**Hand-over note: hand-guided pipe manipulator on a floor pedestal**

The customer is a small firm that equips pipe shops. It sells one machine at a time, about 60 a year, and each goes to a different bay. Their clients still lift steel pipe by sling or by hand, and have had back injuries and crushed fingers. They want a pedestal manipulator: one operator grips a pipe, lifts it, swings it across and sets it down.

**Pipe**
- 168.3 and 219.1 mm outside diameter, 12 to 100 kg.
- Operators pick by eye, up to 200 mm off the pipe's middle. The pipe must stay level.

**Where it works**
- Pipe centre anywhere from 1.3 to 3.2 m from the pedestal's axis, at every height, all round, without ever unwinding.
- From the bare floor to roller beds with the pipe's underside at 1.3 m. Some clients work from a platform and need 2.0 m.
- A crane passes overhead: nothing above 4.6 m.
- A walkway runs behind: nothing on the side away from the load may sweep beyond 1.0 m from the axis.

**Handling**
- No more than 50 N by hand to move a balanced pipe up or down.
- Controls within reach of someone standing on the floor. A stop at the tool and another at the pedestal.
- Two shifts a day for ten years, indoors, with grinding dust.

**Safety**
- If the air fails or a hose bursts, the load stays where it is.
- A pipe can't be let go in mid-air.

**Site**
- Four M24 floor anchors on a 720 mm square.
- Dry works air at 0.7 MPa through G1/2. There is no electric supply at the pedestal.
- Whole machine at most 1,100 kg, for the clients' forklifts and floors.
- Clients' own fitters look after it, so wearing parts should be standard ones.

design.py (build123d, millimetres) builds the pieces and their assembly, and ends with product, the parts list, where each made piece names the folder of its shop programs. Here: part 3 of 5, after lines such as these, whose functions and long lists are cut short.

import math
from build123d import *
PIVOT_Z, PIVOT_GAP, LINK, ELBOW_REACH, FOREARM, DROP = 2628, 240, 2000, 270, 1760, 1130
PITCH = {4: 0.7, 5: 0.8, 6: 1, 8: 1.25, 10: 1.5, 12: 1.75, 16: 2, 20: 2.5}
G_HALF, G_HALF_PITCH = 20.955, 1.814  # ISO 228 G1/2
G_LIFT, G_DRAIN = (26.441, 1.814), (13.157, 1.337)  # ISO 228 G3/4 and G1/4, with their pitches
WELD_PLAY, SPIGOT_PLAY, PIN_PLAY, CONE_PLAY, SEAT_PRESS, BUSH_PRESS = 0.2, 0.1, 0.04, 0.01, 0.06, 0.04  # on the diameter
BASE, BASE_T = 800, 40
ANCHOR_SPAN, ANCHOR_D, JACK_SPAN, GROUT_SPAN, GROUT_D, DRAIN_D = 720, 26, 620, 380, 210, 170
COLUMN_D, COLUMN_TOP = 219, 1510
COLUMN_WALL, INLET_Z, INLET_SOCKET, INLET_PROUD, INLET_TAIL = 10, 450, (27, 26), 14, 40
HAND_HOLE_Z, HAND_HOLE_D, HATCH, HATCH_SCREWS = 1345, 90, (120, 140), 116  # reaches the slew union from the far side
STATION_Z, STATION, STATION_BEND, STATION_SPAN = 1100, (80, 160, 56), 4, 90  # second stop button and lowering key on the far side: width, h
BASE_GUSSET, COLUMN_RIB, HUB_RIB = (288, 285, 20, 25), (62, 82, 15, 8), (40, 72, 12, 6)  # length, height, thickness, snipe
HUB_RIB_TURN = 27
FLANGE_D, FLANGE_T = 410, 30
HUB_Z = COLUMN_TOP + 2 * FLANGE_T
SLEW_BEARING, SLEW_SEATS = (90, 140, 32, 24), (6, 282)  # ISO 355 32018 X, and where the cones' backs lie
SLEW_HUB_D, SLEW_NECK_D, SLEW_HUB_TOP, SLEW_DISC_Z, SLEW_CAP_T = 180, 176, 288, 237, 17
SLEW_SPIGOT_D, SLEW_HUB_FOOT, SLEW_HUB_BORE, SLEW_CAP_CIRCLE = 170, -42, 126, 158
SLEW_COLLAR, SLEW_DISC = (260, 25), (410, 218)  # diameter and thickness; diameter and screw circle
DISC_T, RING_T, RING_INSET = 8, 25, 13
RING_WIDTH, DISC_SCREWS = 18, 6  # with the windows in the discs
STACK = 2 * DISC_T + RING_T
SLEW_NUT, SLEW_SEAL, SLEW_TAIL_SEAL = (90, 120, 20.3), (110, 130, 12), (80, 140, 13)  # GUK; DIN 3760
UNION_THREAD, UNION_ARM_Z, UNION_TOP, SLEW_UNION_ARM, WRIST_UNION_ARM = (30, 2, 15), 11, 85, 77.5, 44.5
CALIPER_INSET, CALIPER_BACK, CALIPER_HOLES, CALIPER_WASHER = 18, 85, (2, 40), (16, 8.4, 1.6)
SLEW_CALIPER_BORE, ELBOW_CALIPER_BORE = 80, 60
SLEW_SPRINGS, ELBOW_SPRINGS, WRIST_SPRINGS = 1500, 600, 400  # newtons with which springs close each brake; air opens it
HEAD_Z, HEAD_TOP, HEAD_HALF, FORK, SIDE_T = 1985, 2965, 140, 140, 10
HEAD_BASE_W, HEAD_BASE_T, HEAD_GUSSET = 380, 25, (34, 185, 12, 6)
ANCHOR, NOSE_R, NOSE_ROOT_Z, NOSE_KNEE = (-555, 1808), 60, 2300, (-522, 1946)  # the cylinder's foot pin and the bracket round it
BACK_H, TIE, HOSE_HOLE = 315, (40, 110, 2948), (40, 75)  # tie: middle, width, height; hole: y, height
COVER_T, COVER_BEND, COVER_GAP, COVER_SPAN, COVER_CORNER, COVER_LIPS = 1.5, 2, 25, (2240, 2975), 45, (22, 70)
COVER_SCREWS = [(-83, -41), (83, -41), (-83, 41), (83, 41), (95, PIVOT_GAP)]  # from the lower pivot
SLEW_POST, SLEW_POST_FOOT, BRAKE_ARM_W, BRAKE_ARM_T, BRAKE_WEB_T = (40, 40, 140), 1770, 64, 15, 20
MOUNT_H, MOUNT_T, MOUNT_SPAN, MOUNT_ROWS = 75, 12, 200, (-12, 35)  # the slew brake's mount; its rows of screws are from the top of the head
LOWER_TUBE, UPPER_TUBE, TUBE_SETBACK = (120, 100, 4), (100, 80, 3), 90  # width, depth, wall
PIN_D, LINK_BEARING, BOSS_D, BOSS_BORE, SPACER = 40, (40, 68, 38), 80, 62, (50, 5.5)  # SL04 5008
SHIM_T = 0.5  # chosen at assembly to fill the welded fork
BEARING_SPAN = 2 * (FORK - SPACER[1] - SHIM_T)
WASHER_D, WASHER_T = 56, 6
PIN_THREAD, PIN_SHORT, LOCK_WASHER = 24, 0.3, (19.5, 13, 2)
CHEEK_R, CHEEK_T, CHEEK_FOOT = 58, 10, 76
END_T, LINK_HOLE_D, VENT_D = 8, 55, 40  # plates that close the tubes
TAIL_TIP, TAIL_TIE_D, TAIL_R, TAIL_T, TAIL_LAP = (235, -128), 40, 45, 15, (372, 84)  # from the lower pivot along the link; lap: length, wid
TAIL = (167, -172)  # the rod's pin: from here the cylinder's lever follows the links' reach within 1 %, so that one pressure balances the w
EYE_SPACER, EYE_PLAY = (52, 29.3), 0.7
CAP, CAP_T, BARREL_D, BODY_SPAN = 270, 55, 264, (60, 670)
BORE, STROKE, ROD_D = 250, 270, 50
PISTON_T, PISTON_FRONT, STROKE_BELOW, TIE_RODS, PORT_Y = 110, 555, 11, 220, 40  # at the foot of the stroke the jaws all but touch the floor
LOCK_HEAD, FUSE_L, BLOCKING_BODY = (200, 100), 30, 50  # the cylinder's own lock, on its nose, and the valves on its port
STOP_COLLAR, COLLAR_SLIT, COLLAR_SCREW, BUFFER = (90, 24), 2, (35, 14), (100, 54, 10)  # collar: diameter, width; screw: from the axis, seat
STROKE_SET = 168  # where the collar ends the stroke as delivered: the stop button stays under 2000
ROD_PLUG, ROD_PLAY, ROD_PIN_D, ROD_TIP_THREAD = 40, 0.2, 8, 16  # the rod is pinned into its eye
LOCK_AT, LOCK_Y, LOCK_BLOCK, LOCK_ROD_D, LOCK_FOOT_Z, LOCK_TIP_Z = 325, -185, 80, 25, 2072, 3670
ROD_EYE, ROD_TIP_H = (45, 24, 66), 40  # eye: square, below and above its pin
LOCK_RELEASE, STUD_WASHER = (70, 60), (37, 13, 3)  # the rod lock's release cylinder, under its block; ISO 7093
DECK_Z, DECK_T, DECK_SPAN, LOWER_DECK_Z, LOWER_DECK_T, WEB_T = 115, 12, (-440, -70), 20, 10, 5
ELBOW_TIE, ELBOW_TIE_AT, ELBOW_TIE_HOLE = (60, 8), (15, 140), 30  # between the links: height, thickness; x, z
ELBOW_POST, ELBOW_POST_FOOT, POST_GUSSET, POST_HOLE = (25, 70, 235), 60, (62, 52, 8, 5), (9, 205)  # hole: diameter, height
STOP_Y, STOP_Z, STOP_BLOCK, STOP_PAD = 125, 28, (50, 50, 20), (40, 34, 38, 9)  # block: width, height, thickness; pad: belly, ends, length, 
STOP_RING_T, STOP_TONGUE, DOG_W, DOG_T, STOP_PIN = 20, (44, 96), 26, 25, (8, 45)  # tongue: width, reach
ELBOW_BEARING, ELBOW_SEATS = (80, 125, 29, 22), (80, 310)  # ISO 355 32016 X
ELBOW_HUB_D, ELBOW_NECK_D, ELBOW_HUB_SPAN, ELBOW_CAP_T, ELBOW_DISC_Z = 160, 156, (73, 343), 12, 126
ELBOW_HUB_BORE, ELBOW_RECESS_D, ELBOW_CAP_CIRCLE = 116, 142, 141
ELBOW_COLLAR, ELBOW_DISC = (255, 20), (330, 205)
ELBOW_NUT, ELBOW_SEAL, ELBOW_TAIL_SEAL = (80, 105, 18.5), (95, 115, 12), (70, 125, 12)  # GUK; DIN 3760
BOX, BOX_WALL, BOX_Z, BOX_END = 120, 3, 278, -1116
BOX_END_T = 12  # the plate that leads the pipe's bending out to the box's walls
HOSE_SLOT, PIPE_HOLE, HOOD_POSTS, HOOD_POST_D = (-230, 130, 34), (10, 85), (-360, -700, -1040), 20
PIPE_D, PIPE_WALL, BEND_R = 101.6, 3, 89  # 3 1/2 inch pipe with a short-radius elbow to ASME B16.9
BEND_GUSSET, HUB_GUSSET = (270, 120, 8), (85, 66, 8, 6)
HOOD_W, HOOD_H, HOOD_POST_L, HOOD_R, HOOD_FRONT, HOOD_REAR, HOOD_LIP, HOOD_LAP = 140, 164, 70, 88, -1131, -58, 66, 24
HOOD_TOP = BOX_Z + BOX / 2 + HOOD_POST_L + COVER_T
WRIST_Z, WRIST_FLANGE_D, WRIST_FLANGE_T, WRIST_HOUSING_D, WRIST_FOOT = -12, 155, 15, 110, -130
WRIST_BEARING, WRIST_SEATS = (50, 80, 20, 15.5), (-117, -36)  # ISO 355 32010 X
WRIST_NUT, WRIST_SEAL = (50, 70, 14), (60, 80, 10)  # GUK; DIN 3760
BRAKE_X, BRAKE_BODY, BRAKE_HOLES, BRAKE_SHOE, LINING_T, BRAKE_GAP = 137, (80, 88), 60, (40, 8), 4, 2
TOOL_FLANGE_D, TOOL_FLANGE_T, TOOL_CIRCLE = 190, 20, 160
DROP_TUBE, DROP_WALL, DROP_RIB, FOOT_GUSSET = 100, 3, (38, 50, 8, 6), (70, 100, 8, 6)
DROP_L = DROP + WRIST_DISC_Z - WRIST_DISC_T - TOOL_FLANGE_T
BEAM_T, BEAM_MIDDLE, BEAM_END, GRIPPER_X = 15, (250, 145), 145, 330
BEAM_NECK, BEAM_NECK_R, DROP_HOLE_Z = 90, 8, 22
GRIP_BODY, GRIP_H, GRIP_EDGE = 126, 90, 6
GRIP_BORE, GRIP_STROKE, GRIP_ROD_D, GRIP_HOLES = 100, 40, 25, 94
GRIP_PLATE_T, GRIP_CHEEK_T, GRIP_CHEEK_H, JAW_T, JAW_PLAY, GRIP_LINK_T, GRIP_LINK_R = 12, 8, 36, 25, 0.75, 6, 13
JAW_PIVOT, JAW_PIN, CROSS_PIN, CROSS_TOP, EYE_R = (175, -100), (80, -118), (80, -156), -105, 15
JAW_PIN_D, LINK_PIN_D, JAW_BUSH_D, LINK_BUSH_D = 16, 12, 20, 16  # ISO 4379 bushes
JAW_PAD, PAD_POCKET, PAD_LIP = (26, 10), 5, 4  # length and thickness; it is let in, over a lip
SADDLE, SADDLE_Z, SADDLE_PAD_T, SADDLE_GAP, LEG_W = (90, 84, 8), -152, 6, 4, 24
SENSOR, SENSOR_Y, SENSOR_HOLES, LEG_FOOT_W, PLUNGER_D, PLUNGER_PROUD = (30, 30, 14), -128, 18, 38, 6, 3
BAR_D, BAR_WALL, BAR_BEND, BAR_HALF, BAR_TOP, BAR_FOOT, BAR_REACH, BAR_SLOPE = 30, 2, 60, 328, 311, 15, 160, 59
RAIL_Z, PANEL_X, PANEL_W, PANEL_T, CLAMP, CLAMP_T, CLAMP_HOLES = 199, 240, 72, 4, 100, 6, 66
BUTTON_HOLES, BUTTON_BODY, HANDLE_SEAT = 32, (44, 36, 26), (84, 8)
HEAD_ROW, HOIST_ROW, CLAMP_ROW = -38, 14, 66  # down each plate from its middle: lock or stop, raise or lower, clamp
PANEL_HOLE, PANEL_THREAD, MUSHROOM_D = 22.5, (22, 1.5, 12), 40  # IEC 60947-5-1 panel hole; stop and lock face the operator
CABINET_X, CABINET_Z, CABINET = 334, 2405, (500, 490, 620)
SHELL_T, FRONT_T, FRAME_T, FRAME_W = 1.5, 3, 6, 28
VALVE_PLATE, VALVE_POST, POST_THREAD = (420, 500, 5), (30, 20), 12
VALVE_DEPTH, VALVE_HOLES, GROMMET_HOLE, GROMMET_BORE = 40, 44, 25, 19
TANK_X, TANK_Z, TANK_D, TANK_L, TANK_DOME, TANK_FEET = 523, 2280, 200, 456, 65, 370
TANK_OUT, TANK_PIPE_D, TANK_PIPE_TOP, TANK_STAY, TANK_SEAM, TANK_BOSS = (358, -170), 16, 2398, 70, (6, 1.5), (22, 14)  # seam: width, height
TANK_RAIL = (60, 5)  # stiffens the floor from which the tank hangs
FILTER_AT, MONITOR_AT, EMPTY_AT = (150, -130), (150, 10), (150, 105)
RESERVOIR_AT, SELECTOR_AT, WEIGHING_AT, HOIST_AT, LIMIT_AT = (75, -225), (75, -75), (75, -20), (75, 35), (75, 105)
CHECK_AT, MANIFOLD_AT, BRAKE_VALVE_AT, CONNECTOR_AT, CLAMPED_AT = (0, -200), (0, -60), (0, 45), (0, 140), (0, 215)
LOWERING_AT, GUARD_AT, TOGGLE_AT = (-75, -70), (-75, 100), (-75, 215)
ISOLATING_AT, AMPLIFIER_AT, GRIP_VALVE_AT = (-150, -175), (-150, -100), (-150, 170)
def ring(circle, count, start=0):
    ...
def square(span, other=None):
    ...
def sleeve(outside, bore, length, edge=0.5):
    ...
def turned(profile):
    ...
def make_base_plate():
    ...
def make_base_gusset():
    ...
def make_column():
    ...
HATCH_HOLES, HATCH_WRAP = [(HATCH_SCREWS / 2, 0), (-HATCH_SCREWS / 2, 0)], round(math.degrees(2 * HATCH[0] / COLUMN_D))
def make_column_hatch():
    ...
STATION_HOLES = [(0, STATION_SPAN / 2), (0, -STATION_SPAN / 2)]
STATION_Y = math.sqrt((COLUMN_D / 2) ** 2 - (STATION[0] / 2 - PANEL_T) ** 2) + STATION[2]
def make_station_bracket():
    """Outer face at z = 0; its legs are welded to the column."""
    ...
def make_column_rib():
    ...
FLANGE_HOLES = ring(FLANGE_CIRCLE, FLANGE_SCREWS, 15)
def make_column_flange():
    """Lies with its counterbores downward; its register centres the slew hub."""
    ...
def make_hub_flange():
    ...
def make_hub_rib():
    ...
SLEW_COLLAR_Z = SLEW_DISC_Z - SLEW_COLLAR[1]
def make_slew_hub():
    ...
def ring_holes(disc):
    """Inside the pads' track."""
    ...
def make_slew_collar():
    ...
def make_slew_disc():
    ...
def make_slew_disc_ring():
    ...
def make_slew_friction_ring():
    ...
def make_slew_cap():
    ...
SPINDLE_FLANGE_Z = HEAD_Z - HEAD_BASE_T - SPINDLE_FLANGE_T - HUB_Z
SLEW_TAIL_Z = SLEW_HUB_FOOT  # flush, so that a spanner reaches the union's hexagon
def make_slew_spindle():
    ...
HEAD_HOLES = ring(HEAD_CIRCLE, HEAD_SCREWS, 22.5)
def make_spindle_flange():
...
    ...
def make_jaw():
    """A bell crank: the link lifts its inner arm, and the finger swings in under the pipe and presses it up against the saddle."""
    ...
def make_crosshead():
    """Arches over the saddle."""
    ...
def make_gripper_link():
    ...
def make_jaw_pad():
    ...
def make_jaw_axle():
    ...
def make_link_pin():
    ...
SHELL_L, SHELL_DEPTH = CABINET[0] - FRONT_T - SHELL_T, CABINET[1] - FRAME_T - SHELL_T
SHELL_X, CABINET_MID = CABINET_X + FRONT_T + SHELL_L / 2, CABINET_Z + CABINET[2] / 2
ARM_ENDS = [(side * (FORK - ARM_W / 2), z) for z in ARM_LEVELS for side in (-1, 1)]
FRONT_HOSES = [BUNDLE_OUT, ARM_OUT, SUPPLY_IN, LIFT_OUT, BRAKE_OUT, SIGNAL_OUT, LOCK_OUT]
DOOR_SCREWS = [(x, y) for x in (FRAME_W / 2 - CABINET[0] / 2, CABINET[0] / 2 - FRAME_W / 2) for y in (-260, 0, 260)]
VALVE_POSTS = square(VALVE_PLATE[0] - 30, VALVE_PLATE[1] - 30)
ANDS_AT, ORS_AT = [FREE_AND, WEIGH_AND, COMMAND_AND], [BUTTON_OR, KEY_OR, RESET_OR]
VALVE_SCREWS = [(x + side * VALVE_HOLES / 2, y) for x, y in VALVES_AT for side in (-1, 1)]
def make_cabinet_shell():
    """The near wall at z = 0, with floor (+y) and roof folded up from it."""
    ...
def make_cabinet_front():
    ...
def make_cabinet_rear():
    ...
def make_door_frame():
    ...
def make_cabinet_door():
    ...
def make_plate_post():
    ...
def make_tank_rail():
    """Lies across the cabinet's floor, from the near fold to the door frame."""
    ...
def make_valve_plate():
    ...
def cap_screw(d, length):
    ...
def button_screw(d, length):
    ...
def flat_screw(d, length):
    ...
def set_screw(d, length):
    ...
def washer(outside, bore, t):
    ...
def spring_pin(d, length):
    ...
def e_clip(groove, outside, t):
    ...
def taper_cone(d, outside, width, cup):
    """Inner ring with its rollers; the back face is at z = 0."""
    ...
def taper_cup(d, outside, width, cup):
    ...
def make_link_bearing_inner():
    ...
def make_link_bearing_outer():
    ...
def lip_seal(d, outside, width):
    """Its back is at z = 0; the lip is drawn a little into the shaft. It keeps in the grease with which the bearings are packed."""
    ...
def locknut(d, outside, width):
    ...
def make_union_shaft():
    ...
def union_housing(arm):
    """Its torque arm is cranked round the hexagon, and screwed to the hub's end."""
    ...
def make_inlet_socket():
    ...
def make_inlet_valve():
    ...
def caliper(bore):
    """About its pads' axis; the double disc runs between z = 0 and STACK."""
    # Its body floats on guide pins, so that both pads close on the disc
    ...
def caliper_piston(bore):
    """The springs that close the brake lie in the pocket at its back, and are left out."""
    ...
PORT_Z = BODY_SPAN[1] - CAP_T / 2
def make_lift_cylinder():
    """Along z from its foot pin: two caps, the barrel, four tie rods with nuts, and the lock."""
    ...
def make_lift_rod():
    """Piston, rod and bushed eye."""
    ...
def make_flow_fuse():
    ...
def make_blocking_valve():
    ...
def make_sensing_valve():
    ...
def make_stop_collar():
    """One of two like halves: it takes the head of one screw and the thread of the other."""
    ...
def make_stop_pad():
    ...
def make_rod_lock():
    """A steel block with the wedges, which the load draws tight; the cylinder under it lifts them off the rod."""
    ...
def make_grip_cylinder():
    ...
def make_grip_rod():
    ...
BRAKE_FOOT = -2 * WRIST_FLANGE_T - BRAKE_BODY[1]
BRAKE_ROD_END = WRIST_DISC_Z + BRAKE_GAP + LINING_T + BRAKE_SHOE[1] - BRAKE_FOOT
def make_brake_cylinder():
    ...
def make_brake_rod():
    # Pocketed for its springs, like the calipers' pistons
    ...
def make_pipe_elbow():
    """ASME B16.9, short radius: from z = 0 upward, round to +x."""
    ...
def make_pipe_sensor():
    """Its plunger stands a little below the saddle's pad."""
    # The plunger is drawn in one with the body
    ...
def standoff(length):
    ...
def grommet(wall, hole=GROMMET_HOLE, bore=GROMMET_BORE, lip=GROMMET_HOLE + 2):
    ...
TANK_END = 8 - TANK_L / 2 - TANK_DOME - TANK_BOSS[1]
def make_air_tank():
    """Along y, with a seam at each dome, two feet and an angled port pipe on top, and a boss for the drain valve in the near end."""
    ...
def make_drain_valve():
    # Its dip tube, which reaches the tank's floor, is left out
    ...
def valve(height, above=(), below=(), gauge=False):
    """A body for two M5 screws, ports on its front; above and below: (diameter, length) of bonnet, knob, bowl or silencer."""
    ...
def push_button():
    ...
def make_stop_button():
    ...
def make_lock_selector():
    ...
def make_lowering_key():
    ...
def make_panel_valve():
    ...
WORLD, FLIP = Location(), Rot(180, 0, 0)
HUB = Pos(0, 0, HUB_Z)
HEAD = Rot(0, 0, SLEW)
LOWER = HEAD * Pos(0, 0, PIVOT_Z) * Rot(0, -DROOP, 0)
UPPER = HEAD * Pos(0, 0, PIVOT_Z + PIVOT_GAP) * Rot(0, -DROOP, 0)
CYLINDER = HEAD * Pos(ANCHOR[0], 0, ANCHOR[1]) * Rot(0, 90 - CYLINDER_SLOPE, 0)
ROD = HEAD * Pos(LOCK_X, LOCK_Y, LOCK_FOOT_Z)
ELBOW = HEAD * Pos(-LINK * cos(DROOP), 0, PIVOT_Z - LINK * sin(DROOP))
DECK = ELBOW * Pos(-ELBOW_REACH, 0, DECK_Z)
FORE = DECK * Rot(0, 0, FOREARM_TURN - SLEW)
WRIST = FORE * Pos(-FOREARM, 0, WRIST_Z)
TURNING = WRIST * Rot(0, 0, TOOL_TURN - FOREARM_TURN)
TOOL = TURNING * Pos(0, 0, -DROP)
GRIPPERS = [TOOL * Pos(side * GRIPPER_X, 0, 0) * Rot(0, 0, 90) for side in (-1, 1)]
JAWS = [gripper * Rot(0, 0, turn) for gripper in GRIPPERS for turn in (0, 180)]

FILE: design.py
CALIPERS = [HEAD * Pos(SLEW_PAD_R, 0, HUB_Z + SLEW_DISC_Z), DECK * Rot(0, 0, 180) * Pos(ELBOW_PAD_R, 0, ELBOW_DISC_Z) * FLIP]
STACKS = [HUB * Pos(0, 0, SLEW_DISC_Z), FORE * Pos(0, 0, ELBOW_DISC_Z) * FLIP]
SLEW_UNION, WRIST_UNION = HUB * Pos(0, 0, SLEW_TAIL_Z) * FLIP, WRIST * Pos(0, 0, WRIST_SPINDLE_TOP)
BRAKE = WRIST * Pos(BRAKE_X, 0, BRAKE_FOOT)
PINS = [HEAD * Pos(0, 0, PIVOT_Z), HEAD * Pos(0, 0, PIVOT_Z + PIVOT_GAP), ELBOW, ELBOW * Pos(0, 0, PIVOT_GAP), HEAD * Pos(ANCHOR[0], 0, ANCHOR[1])]
TAIL_EYE = LOWER * Pos(TAIL[0], 0, TAIL[1])
SLOPE = TOOL * Pos(0, on_slope((RAIL_Z + BAR_FOOT) / 2), (RAIL_Z + BAR_FOOT) / 2) * Rot(BAR_SLOPE, 0, 0) * FLIP  # z points to the column
PANELS = [SLOPE * Pos(side * PANEL_X, 0, BAR_D / 2) for side in (-1, 1)]
PANEL_HEADS, HOIST_BUTTONS, CLAMP_BUTTONS = [[panel * Pos(0, row, PANEL_T) for panel in PANELS] for row in (HEAD_ROW, HOIST_ROW, CLAMP_ROW)]
STATION_FACE = Pos(0, STATION_Y, STATION_Z) * Rot(90, 0, 0)  # z points to the column
STATION_HEADS = [STATION_FACE * Pos(x, y, PANEL_T) for x, y in STATION_HOLES]
SENSING_SIDES = [JAWS[0], JAWS[3]]  # their -y points to the column
LIFT_PORT, SENSING_PORT = [CYLINDER * Location(Plane((CAP / 2, y, PORT_Z), x_dir=(0, 1, 0), z_dir=(1, 0, 0))) for y in (PORT_Y, -PORT_Y)]
NOSE_Z = BODY_SPAN[1] + LOCK_HEAD[1]
STOP_COLLAR_Z = NOSE_Z + BUFFER[2] + STROKE_SET
BUFFER_HALVES, COLLAR_HALVES = [[CYLINDER * Pos(0, 0, z) * Rot(0, 0, turn) for turn in (0, 180)] for z in (NOSE_Z, STOP_COLLAR_Z)]
NEAR_WALL = HEAD * Pos(SHELL_X, -CABINET[1] / 2, CABINET_MID) * Rot(-90, 0, 0)
VALVES = NEAR_WALL * Pos(0, 0, SHELL_T + VALVE_POST[1]) * Rot(0, 0, 180)
DOOR = HEAD * Pos(CABINET_X + CABINET[0] / 2, SHELL_DEPTH - CABINET[1] / 2, CABINET_MID) * Rot(-90, 0, 180)
FRONT_WALL = HEAD * Location(Plane((CABINET_X, 0, 0), x_dir=(0, 1, 0), z_dir=(1, 0, 0)))


def upright(y):
    """Stands a flat piece in the x-z plane, from y toward the near side."""
    return Pos(0, y, 0) * Rot(90, 0, 0)


def outward(y):
    """Two places on the y axis, each with its z pointing outward: near, then far."""
    return [upright(-y), Rot(0, 0, 180) * upright(-y)]


def facing_x(x, y=0, z=0):
    return Location(Plane((x, y, z), x_dir=(0, 1, 0), z_dir=(1, 0, 0)))


def spots(frame, z, points):
    return [frame * Pos(x, y, z) for x, y in points]


def opposed(frame, backs):
    """Two taper bearings, their cones' backs outward."""
    return [frame * Pos(0, 0, backs[0]), frame * Pos(0, 0, backs[1]) * FLIP]


def each(piece, places):
    return [place * piece for place in places]


if __name__ == "__main__":
    link_ends = [LOWER, UPPER, LOWER * Pos(-LINK, 0, 0), UPPER * Pos(-LINK, 0, 0)]
    link_bearings = [pin_at * side * FLIP for pin_at in PINS[:4] for side in outward(BEARING_SPAN / 2)]
    pin_ends = [pin_at * side for pin_at in PINS for side in outward(FORK_OUT)] + [TAIL_EYE * side for side in outward(TAIL_OUT)]
    cover_posts = [HEAD * Pos(x, 0, PIVOT_Z + z) * side for side in outward(FORK_OUT) for x, z in COVER_SCREWS]
    hood_posts = spots(FORE, BOX_Z + BOX / 2, [(x, 0) for x in HOOD_POSTS])
    slew_cap, elbow_cap = HUB * Pos(0, 0, SLEW_HUB_TOP), FORE * Pos(0, 0, ELBOW_HUB_SPAN[0]) * FLIP
    column_flange, tool_flange = Pos(0, 0, COLUMN_TOP + FLANGE_T) * FLIP, TURNING * Pos(0, 0, WRIST_HEAD_Z) * FLIP
    jaw_flats, cross_flats = [jaw * upright(JAW_T / 2) for jaw in JAWS], [gripper * upright(JAW_T / 2) for gripper in GRIPPERS]
    inlet = Pos(0, COLUMN_D / 2 + INLET_PROUD - INLET_SOCKET[1], INLET_Z) * Rot(-90, 0, 0)
    caliper_seats = [caliper * facing_x(CALIPER_BACK + post[0] - 11, 0, z) for caliper, post in zip(CALIPERS, (SLEW_POST, ELBOW_POST)) for z in CALIPER_HOLES]
    stop_ring, brake_mount = elbow_cap * Pos(0, 0, ELBOW_CAP_T), HEAD * facing_x(HEAD_HALF, 0, HEAD_Z)
    sensors = [side * upright(-SENSOR_OUT) for side in SENSING_SIDES]
    axles = [jaw * Pos(JAW_PIVOT[0], 0, JAW_PIVOT[1]) * upright(JAW_GAP + GRIP_CHEEK_T) for jaw in JAWS]
    link_pins = [jaw * Pos(x, 0, z) * upright(JAW_GAP + GRIP_LINK_T) for jaw in JAWS for x, z in (JAW_PIN, CROSS_PIN)]
    clamps = [TOOL * Rot(0, 0, turn) * facing_x(DROP_TUBE / 2 + HANDLE_SEAT[1], 0, BAR_TOP) for turn in (0, 180)]
    rod_stud = ROD * upright(STUD_GRIP / 2)
    valve_face = VALVES * Pos(0, 0, VALVE_PLATE[2])
    assembly = Compound(children=[
        # pedestal
        WORLD * make_base_plate(),  # Base plate-1
        Pos(0, 0, BASE_T) * make_column(),  # Column-1
        *each(make_base_gusset(), [Rot(0, 0, 90 * k) * Pos(COLUMN_D / 2, 0, BASE_T) * upright(BASE_GUSSET[2] / 2) for k in range(4)]),  # Base gusset
        column_flange * make_column_flange(),  # Column flange-1
        *each(make_column_rib(), [Rot(0, 0, 90 * k) * Pos(COLUMN_D / 2, 0, COLUMN_TOP) * FLIP * upright(COLUMN_RIB[2] / 2) for k in range(4)]),  # Column rib
        *each(set_screw(20, BASE_T), spots(WORLD, BASE_T, square(JACK_SPAN))),  # Levelling screw
        inlet * make_inlet_socket(),  # Inlet socket-1
        inlet * Pos(0, 0, INLET_SOCKET[1]) * make_inlet_valve(),  # Inlet valve-1
        Pos(0, 0, HAND_HOLE_Z - HATCH[1] / 2) * Rot(0, 0, 90) * make_column_hatch(),  # Column hatch-1
        *each(button_screw(6, 8), [Pos(0, 0, HAND_HOLE_Z + z) * outward(COLUMN_D / 2 + COVER_T)[1] for z, _ in HATCH_HOLES]),  # Hatch screw
        STATION_FACE * make_station_bracket(),  # Station bracket-1
        Pos(0, 0, STATION_Z) * outward(COLUMN_D / 2 - COLUMN_WALL - 1)[1] * grommet(COLUMN_WALL + 1),  # Column grommet-1
        STATION_HEADS[1] * Pos(0, 0, -PANEL_T) * FLIP * make_lowering_key(),  # Lowering key-1
        *each(cap_screw(16, 40), spots(column_flange, FLANGE_T - 17, FLANGE_HOLES)),  # Flange screw
        # slew unit
        Pos(0, 0, HUB_Z - FLANGE_T) * make_hub_flange(),  # Hub flange-1
        HUB * make_slew_hub(),  # Slew hub-1
        *each(make_hub_rib(), [HUB * Rot(0, 0, HUB_RIB_TURN + 90 * k) * Pos(SLEW_HUB_D / 2, 0, 0) * upright(HUB_RIB[2] / 2) for k in range(4)]),  # Hub rib
        HUB * Pos(0, 0, SLEW_COLLAR_Z) * make_slew_collar(),  # Slew collar-1
        STACKS[0] * make_slew_disc(),  # Slew disc-1
        STACKS[0] * Pos(0, 0, DISC_T) * make_slew_disc_ring(),  # Slew disc ring-1
        STACKS[0] * Pos(0, 0, DISC_T + RING_T) * make_slew_friction_ring(),  # Slew friction ring-1
        *each(cap_screw(8, 25), [p for stack, disc in zip(STACKS, (SLEW_DISC, ELBOW_DISC)) for p in spots(stack, DISC_T, ring(disc[1], DISC_SCREWS, 30))]),  # Disc screw
        *each(flat_screw(6, 40), [p for stack, disc in zip(STACKS, (SLEW_DISC, ELBOW_DISC)) for p in spots(stack, STACK - 0.2, ring_holes(disc))]),  # Ring screw
        *each(taper_cup(*SLEW_BEARING), opposed(HUB, SLEW_SEATS)),  # Slew bearing cup
        *each(taper_cone(*SLEW_BEARING), opposed(HUB, SLEW_SEATS)),  # Slew bearing cone
        slew_cap * make_slew_cap(),  # Slew cap-1
        slew_cap * Pos(0, 0, SLEW_CAP_T) * FLIP * lip_seal(*SLEW_SEAL),  # Slew seal-1
        HUB * Pos(0, 0, SLEW_HUB_FOOT + 2) * lip_seal(*SLEW_TAIL_SEAL),  # Slew tail seal-1
        *each(flat_screw(6, 30), spots(slew_cap, SLEW_CAP_T - 0.2, ring(SLEW_CAP_CIRCLE, 6))),  # Slew cap screw
        HEAD * HUB * make_slew_spindle(),  # Slew spindle-1
        HEAD * HUB * Pos(0, 0, SPINDLE_FLANGE_Z) * make_spindle_flange(),  # Spindle flange-1
        HUB * Pos(0, 0, SLEW_SEATS[0]) * FLIP * locknut(*SLEW_NUT),  # Slew locknut-1
        SLEW_UNION * make_union_shaft(),  # Slew union shaft-1
        SLEW_UNION * union_housing(SLEW_UNION_ARM),  # Slew union housing-1
        *each(cap_screw(4, 12), [SLEW_UNION * Pos(SLEW_UNION_ARM, 0, 3), WRIST_UNION * Pos(WRIST_UNION_ARM, 0, 3)]),  # Union screw
        # head
        HEAD * Pos(0, 0, HEAD_Z - HEAD_BASE_T) * make_head_base(),  # Head base-1

        *each(cap_screw(16, 50), spots(HEAD, HEAD_Z, HEAD_HOLES)),  # Head screw
        *each(make_head_side(), [PINS[0] * upright(-FORK), PINS[0] * upright(FORK_OUT)]),  # Head side
        *each(make_head_gusset(), [HEAD * Rot(0, 0, turn) * Pos(FORK_OUT, 0, HEAD_Z) * upright(HEAD_GUSSET[2] / 2) for turn in (-90, 90)]),  # Head gusset
        HEAD * facing_x(HEAD_HALF - SIDE_T, 0, HEAD_Z) * make_head_back(),  # Head back-1
        HEAD * Pos(TIE[0], 0, TIE[2]) * make_head_tie(),  # Head tie-1
        *each(make_cabinet_arm(), [HEAD * Pos(CABINET_X, y, z) * Rot(0, 90, 0) for y, z in ARM_ENDS]),  # Cabinet arm
        brake_mount * make_brake_mount(),  # Brake mount-1
        *each(cap_screw(10, 25), spots(brake_mount, MOUNT_T, MOUNT_SCREWS)),  # Mount screw
        HEAD * Pos(0, 0, BRAKE_ARM_Z + BRAKE_ARM_T) * upright(BRAKE_WEB_T / 2) * make_brake_web(),  # Brake web-1
        HEAD * Pos(0, 0, BRAKE_ARM_Z) * make_brake_arm(),  # Brake arm-1
        HEAD * Pos(SLEW_POST_X, 0, SLEW_POST_FOOT) * make_slew_brake_post(),  # Slew brake post-1
        CALIPERS[0] * caliper(SLEW_CALIPER_BORE),  # Slew caliper-1
        CALIPERS[0] * caliper_piston(SLEW_CALIPER_BORE),  # Slew caliper piston-1
        CALIPERS[1] * caliper(ELBOW_CALIPER_BORE),  # Caliper-1
        CALIPERS[1] * caliper_piston(ELBOW_CALIPER_BORE),  # Caliper piston-1
        *each(washer(*CALIPER_WASHER), caliper_seats),  # Caliper washer
        *each(cap_screw(8, 45), [seat * Pos(0, 0, CALIPER_WASHER[2]) for seat in caliper_seats[:2]]),  # Slew caliper screw
        *each(cap_screw(8, 30), [seat * Pos(0, 0, CALIPER_WASHER[2]) for seat in caliper_seats[2:]]),  # Elbow caliper screw
        HEAD * facing_x(HEAD_HALF - SIDE_T, HOSE_HOLE[0], HEAD_Z + HOSE_HOLE[1]) * grommet(SIDE_T),  # Head grommet-1
        *each(standoff(COVER_GAP), cover_posts),  # Cover standoff
        PINS[0] * Rot(0, 0, 180) * upright(FORK_OUT + COVER_GAP + COVER_T) * make_near_head_cover(),  # Near head cover-1
        PINS[0] * upright(FORK_OUT + COVER_GAP + COVER_T) * make_far_head_cover(),  # Far head cover-1
        *each(button_screw(6, 8), [p * Pos(0, 0, COVER_GAP + COVER_T) for p in cover_posts] + [p * Pos(0, 0, HOOD_POST_L + COVER_T) for p in hood_posts] + spots(DOOR, FRAME_T + SHELL_T, DOOR_SCREWS)),  # Cover screw
        # parallelogram
        LOWER * Pos(-TUBE_SETBACK, 0, 0) * Rot(0, -90, 0) * make_lower_link(),  # Lower link-1
        UPPER * Pos(-TUBE_SETBACK, 0, 0) * Rot(0, -90, 0) * make_upper_link(),  # Upper link-1
        *each(make_lower_link_end(), [LOWER * facing_x(x) for x in (-TUBE_SETBACK, TUBE_SETBACK - LINK - END_T)]),  # Lower link end
        *each(make_upper_link_end(), [UPPER * facing_x(x) for x in (-TUBE_SETBACK, TUBE_SETBACK - LINK - END_T)]),  # Upper link end
        *each(make_tail_plate(), [LOWER * upright(-LOWER_TUBE[0] / 2), LOWER * upright(TAIL_OUT)]),  # Tail plate
        LOWER * Pos(TAIL_TIP[0], 0, TAIL_TIP[1]) * upright(0) * make_tail_tie(),  # Tail tie-1
        *each(make_link_cheek(), [end * side for end, size in ((link_ends[2], LOWER_TUBE), (link_ends[3], UPPER_TUBE), (UPPER * Rot(0, 0, 180), UPPER_TUBE)) for side in (upright(CHEEK_T + size[2] - size[0] / 2), upright(size[0] / 2 - size[2]))]),  # Link cheek
        *each(make_link_boss(), [end * upright(0) for end in link_ends]),  # Link boss
        *each(make_link_bearing_outer(), link_bearings),  # Link bearing outer
        *each(make_link_bearing_inner(), link_bearings),  # Link bearing inner
        *each(make_bearing_spacer(), [pin_at * side for pin_at in PINS[:4] for side in outward(BEARING_SPAN / 2)]),  # Bearing spacer
        *each(washer(SPACER[0], PIN_D, SHIM_T), [pin_at * side for pin_at in PINS[:4] for side in outward(FORK - SHIM_T)]),  # Bearing shim
        *each(make_bearing_sleeve(), [pin_at * upright(SLEEVE_L / 2) for pin_at in PINS[:4]]),  # Bearing sleeve
        *each(make_pivot_pin(), [pin_at * upright(0) for pin_at in PINS]),  # Pivot pin
        TAIL_EYE * upright(0) * make_tail_pin(),  # Tail pin-1
        *each(make_eye_spacer(), [PINS[4] * side for side in outward(FORK - EYE_SPACER[1])] + [TAIL_EYE * side for side in outward(LOWER_TUBE[0] / 2 - EYE_SPACER[1])]),  # Eye spacer
        *each(make_pin_washer(), pin_ends),  # Pin washer
        *each(washer(*LOCK_WASHER), [end * Pos(0, 0, WASHER_T) for end in pin_ends]),  # Lock washer
        *each(cap_screw(12, 25), [end * Pos(0, 0, WASHER_T + LOCK_WASHER[2]) for end in pin_ends]),  # Pin screw
        CYLINDER * make_lift_cylinder(),  # Lift cylinder-1
        CYLINDER * make_lift_rod(),  # Lift rod-1
        LIFT_PORT * make_flow_fuse(),  # Flow fuse-1
        LIFT_PORT * Pos(0, 0, FUSE_L) * make_blocking_valve(),  # Blocking valve-1
        SENSING_PORT * make_sensing_valve(),  # Sensing valve-1
        *each(make_stop_buffer(), BUFFER_HALVES),  # Stop buffer
        *each(make_stop_collar(), COLLAR_HALVES),  # Stop collar
        *each(cap_screw(10, 30), [half * facing_x(COLLAR_SCREW[1], COLLAR_SCREW[0], STOP_COLLAR[1] / 2) for half in COLLAR_HALVES]),  # Collar screw
        # second lift brake
        LOWER * Pos(-LOCK_AT, 0, 0) * upright(-TAIL_OUT) * make_lock_socket(),  # Lock socket-1
        HEAD * Pos(LOCK_X, LOCK_Y, LOCK_Z) * make_rod_lock(),  # Rod lock-1
        rod_stud * make_rod_stud(),  # Rod stud-1
        rod_stud * Pos(0, 0, STUD_GRIP) * washer(*STUD_WASHER),  # Stud washer-1
        rod_stud * Pos(0, 0, STUD_GRIP + STUD_WASHER[2]) * cap_screw(12, 20),  # Stud screw-1
        ROD * make_rod_eye(),  # Rod eye-1
        ROD * Pos(0, 0, ROD_SEAT_Z + ROD_PLUG / 2) * upright(ROD_EYE[0] / 2) * spring_pin(ROD_PIN_D, ROD_EYE[0]),  # Rod pin-1
        ROD * Pos(0, 0, ROD_SEAT_Z) * make_lock_rod(),  # Lock rod-1
        ROD * Pos(0, 0, ROD_SEAT_Z + LOCK_ROD_L) * make_rod_tip(),  # Rod tip-1
        # elbow
        *each(make_elbow_side(), [ELBOW * upright(-FORK), ELBOW * upright(FORK_OUT)]),  # Elbow side
        ELBOW * Pos(0, 0, DECK_Z - DECK_T) * make_upper_deck(),  # Upper deck-1
        ELBOW * Pos(0, 0, LOWER_DECK_Z) * make_lower_deck(),  # Lower deck-1
        *each(make_elbow_web(), [ELBOW * facing_x(x, 0, sum(WEB_SPAN) / 2) for x in WEB_X]),  # Elbow web
        ELBOW * facing_x(ELBOW_TIE_AT[0], 0, ELBOW_TIE_AT[1]) * make_elbow_tie(),  # Elbow tie-1
        ELBOW * Pos(ELBOW_POST_X, 0, ELBOW_POST_FOOT) * Rot(0, 0, 180) * make_elbow_brake_post(),  # Elbow brake post-1
        ELBOW * Pos(ELBOW_POST_X, 0, DECK_Z) * upright(POST_GUSSET[2] / 2) * make_post_gusset(),  # Post gusset-1
        DECK * make_elbow_spindle(),  # Elbow spindle-1
        DECK * facing_x(-STOP_BLOCK[2] / 2, STOP_Y) * make_stop_block(),  # Stop block-1
        *each(make_stop_pad(), [DECK * Pos(0, STOP_Y, STOP_Z) * Rot(0, 0, turn) * facing_x(STOP_BLOCK[2] / 2) for turn in (0, 180)]),  # Stop pad
        *each(taper_cone(*ELBOW_BEARING), opposed(DECK, ELBOW_SEATS)),  # Elbow bearing cone
        *each(taper_cup(*ELBOW_BEARING), opposed(DECK, ELBOW_SEATS)),  # Elbow bearing cup
        DECK * Pos(0, 0, ELBOW_SEATS[1]) * locknut(*ELBOW_NUT),  # Elbow locknut-1
        # forearm
        FORE * make_elbow_hub(),  # Elbow hub-1
        FORE * Pos(0, 0, ELBOW_COLLAR_Z) * FLIP * make_elbow_collar(),  # Elbow collar-1
        STACKS[1] * make_elbow_disc(),  # Elbow disc-1
        STACKS[1] * Pos(0, 0, DISC_T) * make_elbow_disc_ring(),  # Elbow disc ring-1
        STACKS[1] * Pos(0, 0, DISC_T + RING_T) * make_elbow_friction_ring(),  # Elbow friction ring-1
        elbow_cap * make_elbow_cap(),  # Elbow cap-1
        elbow_cap * Pos(0, 0, ELBOW_CAP_T) * FLIP * lip_seal(*ELBOW_SEAL),  # Elbow seal-1
        FORE * Pos(0, 0, ELBOW_HUB_SPAN[1]) * FLIP * lip_seal(*ELBOW_TAIL_SEAL),  # Elbow tail seal-1
        stop_ring * make_stop_ring(),  # Stop ring-1
        stop_ring * Pos(0, 0, STOP_RING_T) * make_stop_dog(),  # Stop dog-1
        *each(flat_screw(6, 40), spots(stop_ring, STOP_RING_T - 0.2, ring(ELBOW_CAP_CIRCLE, 6))),  # Elbow cap screw
        *each(spring_pin(*STOP_PIN), spots(stop_ring, STOP_RING_T - STOP_PIN[1], STOP_PINS)),  # Stop pin
        FORE * Pos(0, 0, BOX_Z) * make_forearm_box(),  # Forearm box-1
        FORE * Rot(0, 0, 180) * Pos(ELBOW_HUB_D / 2, 0, BOX_Z - BOX / 2) * FLIP * upright(HUB_GUSSET[2] / 2) * make_hub_gusset(),  # Hub gusset-1
        FORE * facing_x(BOX_END - BOX_END_T, 0, BOX_Z) * make_box_end(),  # Box end-1
        FORE * facing_x(BEND_R - FOREARM, 0, BOX_Z) * make_forearm_pipe(),  # Forearm pipe-1
        FORE * Pos(-FOREARM, 0, BOX_Z - BEND_R) * make_pipe_elbow(),  # Pipe elbow-1
        WRIST * make_down_pipe(),  # Down pipe-1
        FORE * Pos(PIPE_D / 2 - FOREARM, 0, BOX_Z - PIPE_D / 2) * upright(BEND_GUSSET[2] / 2) * make_bend_gusset(),  # Bend gusset-1
        WRIST * Pos(0, 0, -WRIST_FLANGE_T) * make_forearm_flange(),  # Forearm flange-1
        *each(make_cover_post(), hood_posts),  # Cover post
        FORE * Pos(0, 0, HOOD_TOP) * FLIP * make_forearm_cover(),  # Forearm cover-1
        FORE * Pos((HOOD_FRONT + HOOD_REAR) / 2, 0, HOOD_TOP - HOOD_H / 2 - COVER_BEND) * upright(HOOD_W / 2 - COVER_T) * make_cover_wall(),  # Cover wall-1
        FORE * Pos(0, 0, HOOD_TOP - HOOD_H) * make_cover_band(),  # Cover band-1
        # wrist
        WRIST * make_wrist_housing(),  # Wrist housing-1
        WRIST * Pos(0, 0, -2 * WRIST_FLANGE_T) * make_wrist_plate(),  # Wrist plate-1
        *each(cap_screw(8, 20), spots(WRIST, -9, WRIST_HOLES) + spots(WRIST, -WRIST_FLANGE_T - 9, BRAKE_SCREWS)),  # Wrist screw
        *each(taper_cup(*WRIST_BEARING), opposed(WRIST, WRIST_SEATS)),  # Wrist bearing cup
        *each(taper_cone(*WRIST_BEARING), opposed(WRIST, WRIST_SEATS)),  # Wrist bearing cone
        WRIST * Pos(0, 0, WRIST_FOOT + 1) * lip_seal(*WRIST_SEAL),  # Wrist seal-1
        TURNING * make_wrist_spindle(),  # Wrist spindle-1
        TURNING * Pos(0, 0, WRIST_HEAD_Z) * make_wrist_disc(),  # Wrist disc-1
        TURNING * Pos(0, 0, WRIST_SEATS[1]) * locknut(*WRIST_NUT),  # Wrist locknut-1
        WRIST_UNION * make_union_shaft(),  # Wrist union shaft-1
        WRIST_UNION * union_housing(WRIST_UNION_ARM),  # Wrist union housing-1
        BRAKE * make_brake_cylinder(),  # Brake cylinder-1
        BRAKE * make_brake_rod(),  # Brake rod-1
        BRAKE * Pos(0, 0, BRAKE_ROD_END) * FLIP * make_brake_shoe(),  # Brake shoe-1
        BRAKE * Pos(0, 0, BRAKE_ROD_END - BRAKE_SHOE[1]) * FLIP * make_brake_lining(),  # Brake lining-1
        BRAKE * Pos(0, 0, BRAKE_ROD_END - SHOE_WEB) * FLIP * cap_screw(6, 16),  # Brake shoe screw-1
        # drop column and handlebar
        tool_flange * make_tool_flange(),  # Tool flange-1
        *each(cap_screw(10, 20), spots(tool_flange, TOOL_FLANGE_T - 11, TOOL_HOLES)),  # Tool screw
        TOOL * make_drop_column(),  # Drop column-1
        *each(make_drop_rib(), [TOOL * Rot(0, 0, turn) * Pos(DROP_TUBE / 2, 0, DROP_L) * FLIP * upright(DROP_RIB[2] / 2) for turn in (-90, 90)]),  # Drop rib
        TOOL * Pos(0, 0, -BEAM_T) * make_tool_beam(),  # Tool beam-1
        *each(make_foot_gusset(), [TOOL * Rot(0, 0, turn) * Pos(DROP_TUBE / 2, 0, 0) * upright(FOOT_GUSSET[2] / 2) for turn in (0, 180)]),  # Foot gusset
        TOOL * make_right_handlebar(),  # Right handlebar-1
        TOOL * make_left_handlebar(),  # Left handlebar-1
        TOOL * Pos(0, on_slope(RAIL_Z), RAIL_Z) * Rot(BAR_SLOPE - 90, 0, 0) * make_handle_rail(),  # Handle rail-1
        *each(make_handle_seat(), [clamp * Pos(0, 0, -HANDLE_SEAT[1]) for clamp in clamps]),  # Handle seat
        *each(make_handle_clamp(), clamps),  # Handle clamp
        *each(button_screw(6, 12), [p for clamp in clamps for p in spots(clamp, CLAMP_T, square(CLAMP_HOLES))]),  # Handle screw
        *each(make_button_plate(), PANELS),  # Button plate
        *each(push_button(), CLAMP_BUTTONS),  # Clamp button
        HOIST_BUTTONS[0] * push_button(),  # Raise button-1
        HOIST_BUTTONS[1] * push_button(),  # Lower button-1
        *each(make_panel_valve(), PANEL_HEADS + STATION_HEADS),  # Panel valve
        PANEL_HEADS[0] * Pos(0, 0, -PANEL_T) * FLIP * make_lock_selector(),  # Lock selector-1
        *each(make_stop_button(), [place * Pos(0, 0, -PANEL_T) * FLIP for place in (PANEL_HEADS[1], STATION_HEADS[0])]),  # Stop button
        *each(cap_screw(4, 30), [p for panel in PANELS for p in spots(panel, PANEL_T + BUTTON_BODY[2], BUTTON_SCREWS)]),  # Button screw
        # grippers
        *each(make_gripper_plate(), [gripper * Pos(0, 0, GRIP_PLATE_Z) for gripper in GRIPPERS]),  # Gripper plate
        *each(make_gripper_cheek(), [gripper * side for gripper in GRIPPERS for side in outward(JAW_GAP)]),  # Gripper cheek
        *each(make_grip_cylinder(), GRIPPERS),  # Grip cylinder
        *each(make_grip_rod(), GRIPPERS),  # Grip rod
        *each(cap_screw(10, 110), [p for gripper in GRIPPERS for p in spots(gripper, GRIP_H - 11, square(GRIP_HOLES))]),  # Gripper screw
        *each(make_crosshead(), cross_flats),  # Crosshead
        *each(make_jaw(), jaw_flats),  # Jaw
        *each(turned(sleeve(JAW_BUSH_D + BUSH_PRESS, JAW_PIN_D + 0.03, JAW_T, 0.3)), [flat * Pos(*JAW_PIVOT) for flat in jaw_flats]),  # Jaw bush
        *each(turned(sleeve(LINK_BUSH_D + BUSH_PRESS, LINK_PIN_D + 0.03, JAW_T, 0.3)), [flat * Pos(*spot) for flat in jaw_flats for spot in (JAW_PIN, CROSS_PIN)]),  # Link bush
        *each(make_gripper_link(), [jaw * Pos(JAW_PIN[0], 0, (JAW_PIN[1] + CROSS_PIN[1]) / 2) * side for jaw in JAWS for side in outward(JAW_GAP)]),  # Gripper link
        *each(make_jaw_axle(), axles),  # Jaw axle
        *each(make_link_pin(), link_pins),  # Link pin
        *each(e_clip(*JAW_CLIP), [axle * Pos(0, 0, JAW_AXLE_GRIP) for axle in axles]),  # Axle clip
        *each(e_clip(*LINK_CLIP), [place * Pos(0, 0, LINK_PIN_GRIP) for place in link_pins]),  # Link clip
        *each(make_jaw_pad(), [flat * ON_JAW * Pos(0, -PAD_POCKET, JAW_T / 2) * Rot(-90, 0, 0) for flat in jaw_flats]),  # Jaw pad
        *each(make_saddle(), [side * Pos(0, 0, SADDLE_FOOT) for side in SENSING_SIDES]),  # Saddle
        *each(make_saddle_pad(), [side * Pos(0, 0, SADDLE_FOOT - SADDLE_PAD_T) for side in SENSING_SIDES]),  # Saddle pad
        *each(make_pipe_sensor(), sensors),  # Pipe sensor
        *each(cap_screw(4, 20), [p for sensor in sensors for p in spots(sensor, SENSOR[2], SENSOR_SCREWS)]),  # Sensor screw
        # cabinet
        NEAR_WALL * make_cabinet_shell(),  # Cabinet shell-1
        FRONT_WALL * Pos(0, CABINET_MID) * make_cabinet_front(),  # Cabinet front-1
        FRONT_WALL * Pos(0, CABINET_MID, CABINET[0] - SHELL_T) * make_cabinet_rear(),  # Cabinet rear-1
        DOOR * make_door_frame(),  # Door frame-1
        DOOR * Pos(0, 0, FRAME_T) * make_cabinet_door(),  # Cabinet door-1
        *each(make_plate_post(), spots(VALVES, -VALVE_POST[1], VALVE_POSTS)),  # Plate post
        VALVES * make_valve_plate(),  # Valve plate-1
        *each(button_screw(6, 12), spots(valve_face, 0, VALVE_POSTS)),  # Valve plate screw
        *each(button_screw(10, 20), spots(FRONT_WALL, FRONT_T, ARM_ENDS)),  # Cabinet screw
        valve_face * Pos(*FILTER_AT) * valve(60, [(38, 45), (32, 25)], [(40, 70), (10, 12)], True),  # Filter regulator-1
        valve_face * Pos(*CHECK_AT) * valve(44),  # Check valve-1
        valve_face * Pos(*MANIFOLD_AT) * valve(110, below=[(16, 30)]),  # Manifold-1
        valve_face * Pos(*AMPLIFIER_AT) * valve(70, [(40, 30)], [(26, 15)]),  # Amplifier-1
        valve_face * Pos(*ISOLATING_AT) * valve(50),  # Isolating valve-1
        valve_face * Pos(*LOWERING_AT) * valve(44, below=[(16, 25)]),  # Lowering valve-1
        *each(valve(50, [(38, 50), (28, 25)], gauge=True), spots(valve_face, 0, [EMPTY_AT, LIMIT_AT])),  # Balance regulator
        valve_face * Pos(*MONITOR_AT) * valve(50, [(20, 24)]),  # Supply monitor-1
        valve_face * Pos(*CLAMPED_AT) * valve(44),  # Clamp sensor-1
        valve_face * Pos(*SELECTOR_AT) * valve(44),  # Selector valve-1
        valve_face * Pos(*HOIST_AT) * valve(44),  # Hoist valve-1
        valve_face * Pos(*WEIGHING_AT) * valve(44),  # Weighing valve-1
        valve_face * Pos(*RESERVOIR_AT) * valve(30, [(40, 95)]),  # Pilot reservoir-1
        valve_face * Pos(*GUARD_AT) * valve(44),  # Guard valve-1
        *each(valve(30), spots(valve_face, 0, ANDS_AT)),  # Two-pressure valve
        *each(valve(30), spots(valve_face, 0, ORS_AT)),  # Shuttle valve
        valve_face * Pos(*GRIP_VALVE_AT) * valve(44),  # Grip valve-1
        valve_face * Pos(*TOGGLE_AT) * valve(44),  # Toggle valve-1
        valve_face * Pos(*BRAKE_VALVE_AT) * valve(44),  # Brake valve-1
        valve_face * Pos(*CONNECTOR_AT) * valve(70),  # Tube connector-1
        *each(cap_screw(5, 45), spots(valve_face, VALVE_DEPTH, VALVE_SCREWS)),  # Valve screw
        *each(grommet(FRONT_T), spots(FRONT_WALL, 0, FRONT_HOSES) + [TOOL * Pos(0, 0, z) * side for z, side in zip((RAIL_Z, DROP_HOLE_Z), outward(DROP_TUBE / 2 - DROP_WALL))]),  # Wall grommet
        WRIST * Pos(0, 0, PIPE_HOLE[1]) * outward(PIPE_D / 2 - PIPE_WALL - 0.5)[1] * grommet(PIPE_WALL + 0.5, PIPE_HOLE[0], 5, PIPE_HOLE[0] + 1.6),  # Pipe grommet-1

        HEAD * Pos(*TANK_OUT, CABINET_Z) * grommet(SHELL_T, bore=13),  # Floor grommet-1
        HEAD * Pos(TANK_X, 0, TANK_Z) * make_air_tank(),  # Air tank-1
        HEAD * Pos(TANK_X, 0, TANK_Z) * upright(TANK_END) * make_drain_valve(),  # Drain valve-1
        HEAD * Pos(TANK_X, 0, CABINET_Z + SHELL_T) * make_tank_rail(),  # Tank rail-1
        *each(button_screw(10, 20), spots(HEAD, CABINET_Z + SHELL_T + TANK_RAIL[1], [(TANK_X, TANK_FEET / 2), (TANK_X, -TANK_FEET / 2)])),  # Tank screw
    ])

    # ============================================================ what the pieces are
    GREY, GREEN, TEAL = "#5b5d6a paint", "#3a7d30 paint", "#2fb5ad paint"
    S235, S355, DC01, C45, CRMO, AL_SHEET = "mild steel S235", "structural steel S355", "steel DC01", "steel C45", "alloy steel 42CrMo4", "aluminium 5052-H32"

    def made(material, finish, *names):
        return {name: {"folder": name.lower().replace(" ", "_"), "material": material, "finish": finish} for name in names}

    def unit(what, finish, material, grams, *threads):
        return {"bought": what, "finish": finish, "material": material, "grams": grams, **({"threads": list(threads)} if threads else {})}

    def thread(male, d, start, end, pitch=None):
        return {"male": male, "d": d, "pitch": pitch or PITCH[d], "from": list(start), "to": list(end)}

    def pair(what, finish, material, fixed, moving):
        """The two parts of one bought unit, each as (name, grams, threads...)."""
        return {part[0]: unit(what, finish, material, *part[1:]) for part in (fixed, moving)}

    def nut(size, pitch, grams):
        return unit(f"self-locking bearing nut GUK M{size[0]}x{pitch}", "steel", "steel", grams, thread(False, size[0], (0, 0, 0), (0, 0, size[2]), pitch))

    def seal(size, grams):
        return unit("rotary lip seal DIN 3760 {}x{}x{} NBR".format(*size), "black rubber", "rubber NBR", grams)

    def air(what, grams):
        return unit(what, "aluminium", "aluminium", grams)

    union_thread = thread(True, UNION_THREAD[0], (0, 0, 0), (0, 0, -UNION_THREAD[2]), UNION_THREAD[1])
    lift_thread = thread(True, G_LIFT[0], (0, 0, 0), (0, 0, -14), G_LIFT[1])
    drain_thread = thread(True, G_DRAIN[0], (0, 0, 0), (0, 0, -10), G_DRAIN[1])
    head_thread = thread(True, PANEL_THREAD[0], (0, 0, 0), (0, 0, -PANEL_T - PANEL_THREAD[2]), PANEL_THREAD[1])
    caliper_threads = [thread(False, 8, (CALIPER_BACK, 0, z), (CALIPER_BACK - 24, 0, z)) for z in CALIPER_HOLES]
    pieces = {
        **made(S235, GREY, "Base plate", "Base gusset", "Column rib", "Hub rib", "Head gusset", "Head back", "Head tie", "Cabinet arm", "Brake mount", "Brake web", "Brake arm", "Slew brake post",
               "Elbow brake post", "Post gusset", "Hub gusset", "Bend gusset", "Drop rib", "Foot gusset", "Slew disc ring", "Plate post", "Door frame", "Cabinet front", "Rod eye", "Cover post", "Handle seat", "Tank rail",
               "Station bracket"),
        **made(S355, GREY, "Column", "Column flange", "Hub flange", "Slew hub", "Slew collar", "Slew cap", "Spindle flange", "Head base", "Head side", "Lower link", "Upper link", "Tail plate",
               "Lower link end", "Upper link end", "Link cheek", "Link boss", "Lock socket", "Tail tie", "Stop block", "Stop ring", "Stop dog", "Rod stud", "Elbow side", "Upper deck", "Lower deck", "Elbow web", "Elbow tie", "Elbow hub", "Elbow collar", "Elbow cap", "Forearm box", "Box end",
               "Forearm pipe", "Down pipe", "Forearm flange", "Wrist housing", "Wrist plate", "Wrist spindle", "Wrist disc", "Tool flange", "Drop column", "Tool beam", "Gripper plate", "Gripper cheek", "Saddle"),
        **made(S355, "#45464e paint", "Jaw", "Crosshead"),
        **made(S355, "blackened steel", "Slew disc", "Slew friction ring", "Elbow disc", "Elbow friction ring", "Gripper link"),
        **made(CRMO, GREY, "Slew spindle", "Elbow spindle"),
        **made(CRMO, "blackened steel", "Pivot pin", "Tail pin", "Jaw axle", "Link pin"),
        **made(C45, "blackened steel", "Pin washer", "Bearing spacer", "Bearing sleeve", "Eye spacer", "Rod tip", "Brake shoe"),
        **made("hardened shaft steel", "blackened steel", "Lock rod"),
        **made(DC01, GREEN, "Near head cover", "Far head cover"),
        **made(AL_SHEET, GREEN, "Forearm cover", "Cover wall", "Cover band"),
        **made("aluminium 6061-T6", GREY, "Elbow disc ring"),
        **made(DC01, GREY, "Cabinet shell", "Cabinet rear", "Cabinet door", "Column hatch"),
        **made(S235, "zinc steel", "Valve plate"),
        **made(S235, TEAL, "Right handlebar", "Left handlebar", "Handle rail", "Handle clamp", "Button plate"),
        **made("rubber NBR", "black rubber", "Jaw pad", "Saddle pad", "Stop buffer"),
        **made("phenolic laminate", "dark brown plastic", "Brake lining"),
        **{name: {"bought": size} for size, names in {
            "ISO4026 M20x40": ["Levelling screw"], "ISO4762 M16x40": ["Flange screw"], "ISO4762 M16x50": ["Head screw"], "ISO4762 M12x25": ["Pin screw"], "ISO4762 M10x20": ["Tool screw"],
            "ISO4762 M10x110": ["Gripper screw"], "ISO4762 M8x45": ["Slew caliper screw"], "ISO4762 M8x30": ["Elbow caliper screw"], "ISO4762 M8x25": ["Disc screw"], "ISO4762 M8x20": ["Wrist screw"],
            "ISO10642 M6x30": ["Slew cap screw"], "ISO4762 M10x25": ["Mount screw"], "ISO4762 M6x16": ["Brake shoe screw"], "ISO4762 M5x45": ["Valve screw"], "ISO4762 M4x30": ["Button screw"],
            "ISO4762 M4x12": ["Union screw"], "ISO4762 M4x20": ["Sensor screw"], "ISO10642 M6x40": ["Ring screw", "Elbow cap screw"], "ISO7380 M10x20": ["Cabinet screw", "Tank screw"],
            "ISO7380 M6x12": ["Handle screw", "Valve plate screw"], "ISO7380 M6x8": ["Cover screw", "Hatch screw"], "ISO7089 M8": ["Caliper washer"],
            "ISO4762 M10x30": ["Collar screw"], "ISO4762 M12x20": ["Stud screw"], "DIN6799 12": ["Axle clip"], "DIN6799 9": ["Link clip"]}.items() for name in names},
        **pair("taper roller bearing 32018 X, 90x140x32", "steel", "steel", ("Slew bearing cup", 560), ("Slew bearing cone", 1190)),
        **pair("taper roller bearing 32016 X, 80x125x29", "steel", "steel", ("Elbow bearing cup", 410), ("Elbow bearing cone", 880)),
        **pair("taper roller bearing 32010 X, 50x80x20", "steel", "steel", ("Wrist bearing cup", 120), ("Wrist bearing cone", 250)),
        **pair("sealed double-row cylindrical roller bearing SL04 5008 PP, 40x68x38", "steel", "steel", ("Link bearing outer", 330), ("Link bearing inner", 210)),
        **pair("rotary air union, three passages, G1/2 and two M5, 1 MPa", "aluminium", "aluminium", ("Slew union housing", 420), ("Slew union shaft", 380, union_thread)),
        **pair("rotary air union, eight passages, M5, 1 MPa", "aluminium", "aluminium", ("Wrist union housing", 410), ("Wrist union shaft", 380, union_thread)),
        **pair(f"low-friction air cylinder, bore {BORE}, stroke {STROKE}, rod {ROD_D}, 0.7 MPa, with spring-applied, air-released 33 kN lock, cushions, breather, foot eye and rod eye", GREY, "aluminium",
               ("Lift cylinder", 40000, thread(False, G_LIFT[0], (CAP / 2, PORT_Y, PORT_Z), (CAP / 2 - 18, PORT_Y, PORT_Z), G_LIFT[1]),
                thread(False, G_DRAIN[0], (CAP / 2, -PORT_Y, PORT_Z), (CAP / 2 - 13, -PORT_Y, PORT_Z), G_DRAIN[1])), ("Lift rod", 17000)),
        **pair(f"compact air cylinder, bore {GRIP_BORE}, stroke {GRIP_STROKE}, 0.7 MPa, with locking check valves", GREY, "aluminium",
               ("Grip cylinder", 2300), ("Grip rod", 1000, thread(True, 16, (0, 0, CROSS_TOP), (0, 0, CROSS_TOP - 20)))),
        **pair(f"compact air cylinder, bore 63, stroke 20, spring-extended with {WRIST_SPRINGS} N, air-released, 0.7 MPa", GREY, "aluminium",
               ("Brake cylinder", 950, *[thread(False, 8, (x, y, BRAKE_BODY[1]), (x, y, BRAKE_BODY[1] - 18)) for x, y in square(BRAKE_HOLES)]),
               ("Brake rod", 280, thread(False, 6, (0, 0, BRAKE_ROD_END), (0, 0, BRAKE_ROD_END + 16)))),
        **pair(f"brake caliper, spring-applied with {SLEW_SPRINGS} N, air-released, bore {SLEW_CALIPER_BORE}, 0.7 MPa, with friction pads", GREY, "aluminium", ("Slew caliper", 1300, *caliper_threads), ("Slew caliper piston", 280)),
        **pair(f"brake caliper, spring-applied with {ELBOW_SPRINGS} N, air-released, bore {ELBOW_CALIPER_BORE}, 0.7 MPa, with friction pads", GREY, "aluminium", ("Caliper", 1100, *caliper_threads), ("Caliper piston", 180)),
        "Slew locknut": nut(SLEW_NUT, 2, 660), "Elbow locknut": nut(ELBOW_NUT, 2, 450), "Wrist locknut": nut(WRIST_NUT, 1.5, 170),
        "Slew seal": seal(SLEW_SEAL, 70), "Slew tail seal": seal(SLEW_TAIL_SEAL, 160), "Elbow seal": seal(ELBOW_SEAL, 60), "Elbow tail seal": seal(ELBOW_TAIL_SEAL, 130), "Wrist seal": seal(WRIST_SEAL, 35),
        "Cover standoff": unit(f"hex standoff M6 x {COVER_GAP}, male and female", "zinc steel", "steel", 16, thread(True, 6, (0, 0, 0), (0, 0, -8)), thread(False, 6, (0, 0, COVER_GAP), (0, 0, COVER_GAP - 12))),
        "Inlet socket": unit("weld-on socket G1/2, EN 10241", GREY, S235, 50, thread(False, G_HALF, (0, 0, 0), (0, 0, INLET_SOCKET[1]), G_HALF_PITCH)),
        "Inlet valve": unit("lockable, venting ball valve G1/2 with push-in 12", "brass", "brass", 290, thread(True, G_HALF, (0, 0, 0), (0, 0, -14), G_HALF_PITCH)),
        "Flow fuse": unit("hose rupture valve G3/4, shuts at 1500 Nl/min", "aluminium", "aluminium", 130, lift_thread, thread(False, G_LIFT[0], (0, 0, FUSE_L), (0, 0, FUSE_L - 18), G_LIFT[1])),
        "Blocking valve": unit("pilot-operated blocking valve G3/4 with manual bleed", "aluminium", "aluminium", 380, lift_thread),
        "Drain valve": unit("lockable ball valve G1/4 with dip tube and silencer", "brass", "brass", 110, drain_thread),
        "Rod lock": unit("self-energising safety catcher for 25 rod, spring applied, air released, holds 40 kN, with trunnion and 3/2 signal valve", GREY, "steel", 4800),
        "Stop collar": unit("half of a two-piece clamp collar 50x90x24", "blackened steel", "steel", 340,
                            thread(False, 10, (COLLAR_SLIT / 2, -COLLAR_SCREW[0], STOP_COLLAR[1] / 2), (20, -COLLAR_SCREW[0], STOP_COLLAR[1] / 2))),
        "Stud washer": unit("large washer ISO 7093 M12, 13x37x3", "blackened steel", "steel", 22),
        "Pipe elbow": unit("butt-welding elbow ASME B16.9, 3 1/2 inch, schedule 10, short radius", GREY, S235, 1170),
        "Stop pad": unit("elastomer profile damper 40 x 38 with M8 stud, 82 J in 16 mm", "black rubber", "TPU", 40, thread(True, 8, (0, 0, 0), (0, 0, -STOP_PAD[3]))),
        **{name: unit("slotted spring pin ISO 8752 8x45", "blackened steel", "spring steel", 10) for name in ("Stop pin", "Rod pin")},
        "Lock washer": unit("wedge-locking washer pair DIN 25201 M12", "zinc steel", "steel", 3),
        "Bearing shim": unit("shim ring DIN 988 40x50x0.5", "steel", "steel", 3),
        "Jaw bush": unit("plain bush ISO 4379 16x20x25", "bronze", "bronze", 25), "Link bush": unit("plain bush ISO 4379 12x16x25", "bronze", "bronze", 19),
        **{f"{name} button": unit(f"push-button air valve 3/2, {colour}", f"{colour} plastic", "PA6", 90) for name, colour in (("Clamp", "green"), ("Raise", "white"), ("Lower", "black"))},
        "Panel valve": unit("air valve 3/2 for 22 mm panel heads", "black plastic", "PA6", 70, thread(False, PANEL_THREAD[0], (0, 0, 0), (0, 0, PANEL_THREAD[2] + 3), PANEL_THREAD[1])),
        "Lock selector": unit("rotary selector head, 22 mm, for an air valve: lock, run", "black plastic", "PA6", 30, head_thread),
        "Lowering key": unit("key selector head, 22 mm, spring return, for an air valve", "black plastic", "PA6", 60, head_thread),
        "Stop button": unit("latching emergency stop head, 22 mm, mushroom 40, for an air valve", "red plastic", "PA6", 40, head_thread),
        "Pipe sensor": air("plunger air valve 3/2, M5, normally closed", 45),
        "Filter regulator": air("air filter regulator G1/2, 5 micron, with gauge and automatic drain", 620),
        "Check valve": air("air check valve G1/2", 220),
        "Manifold": air("air distributor block G1/2 with safety valve 0.8 MPa", 600),
        "Amplifier": air("air volume booster G3/4, 1:1, with silencer", 640),
        "Isolating valve": air("air-piloted valve 2/2, G3/4, normally open", 400),
        "Lowering valve": air("air-piloted valve 2/2, G1/8, normally closed, with throttle and silencer", 200),
        "Hoist valve": air("air-piloted valve 5/3, G1/8, closed centre, spring centred, with throttles", 260),
        "Weighing valve": air("air-piloted poppet valve 2/2, G1/8, normally closed, with throttle", 190),
        "Pilot reservoir": air("air reservoir 0.1 litre, G1/8, 1 MPa", 230),
        "Guard valve": air("air valve 3/2, G1/8, two pilots, bistable", 200),
        "Two-pressure valve": air("two-pressure air valve (AND), G1/8", 90),
        "Shuttle valve": air("shuttle air valve (OR), G1/8", 90),
        "Balance regulator": air("precision air regulator G1/4 with gauge", 470),
        "Supply monitor": air("pressure sequence valve 3/2, G1/8, normally closed, set to 0.6 MPa", 220),
        "Clamp sensor": air("back-pressure end-of-stroke valve 3/2, G1/8, passes below 0.04 MPa", 120),
        "Selector valve": air("pilot-operated air check valve G1/8, soft seat, no spring", 160),
        "Sensing valve": unit("screw-in differential pressure valve 3/2, G1/4, normally closed, set to 0.01 MPa", "aluminium", "aluminium", 110, drain_thread),
        "Grip valve": air("air valve 5/2, G1/8, two pilots, bistable", 210),
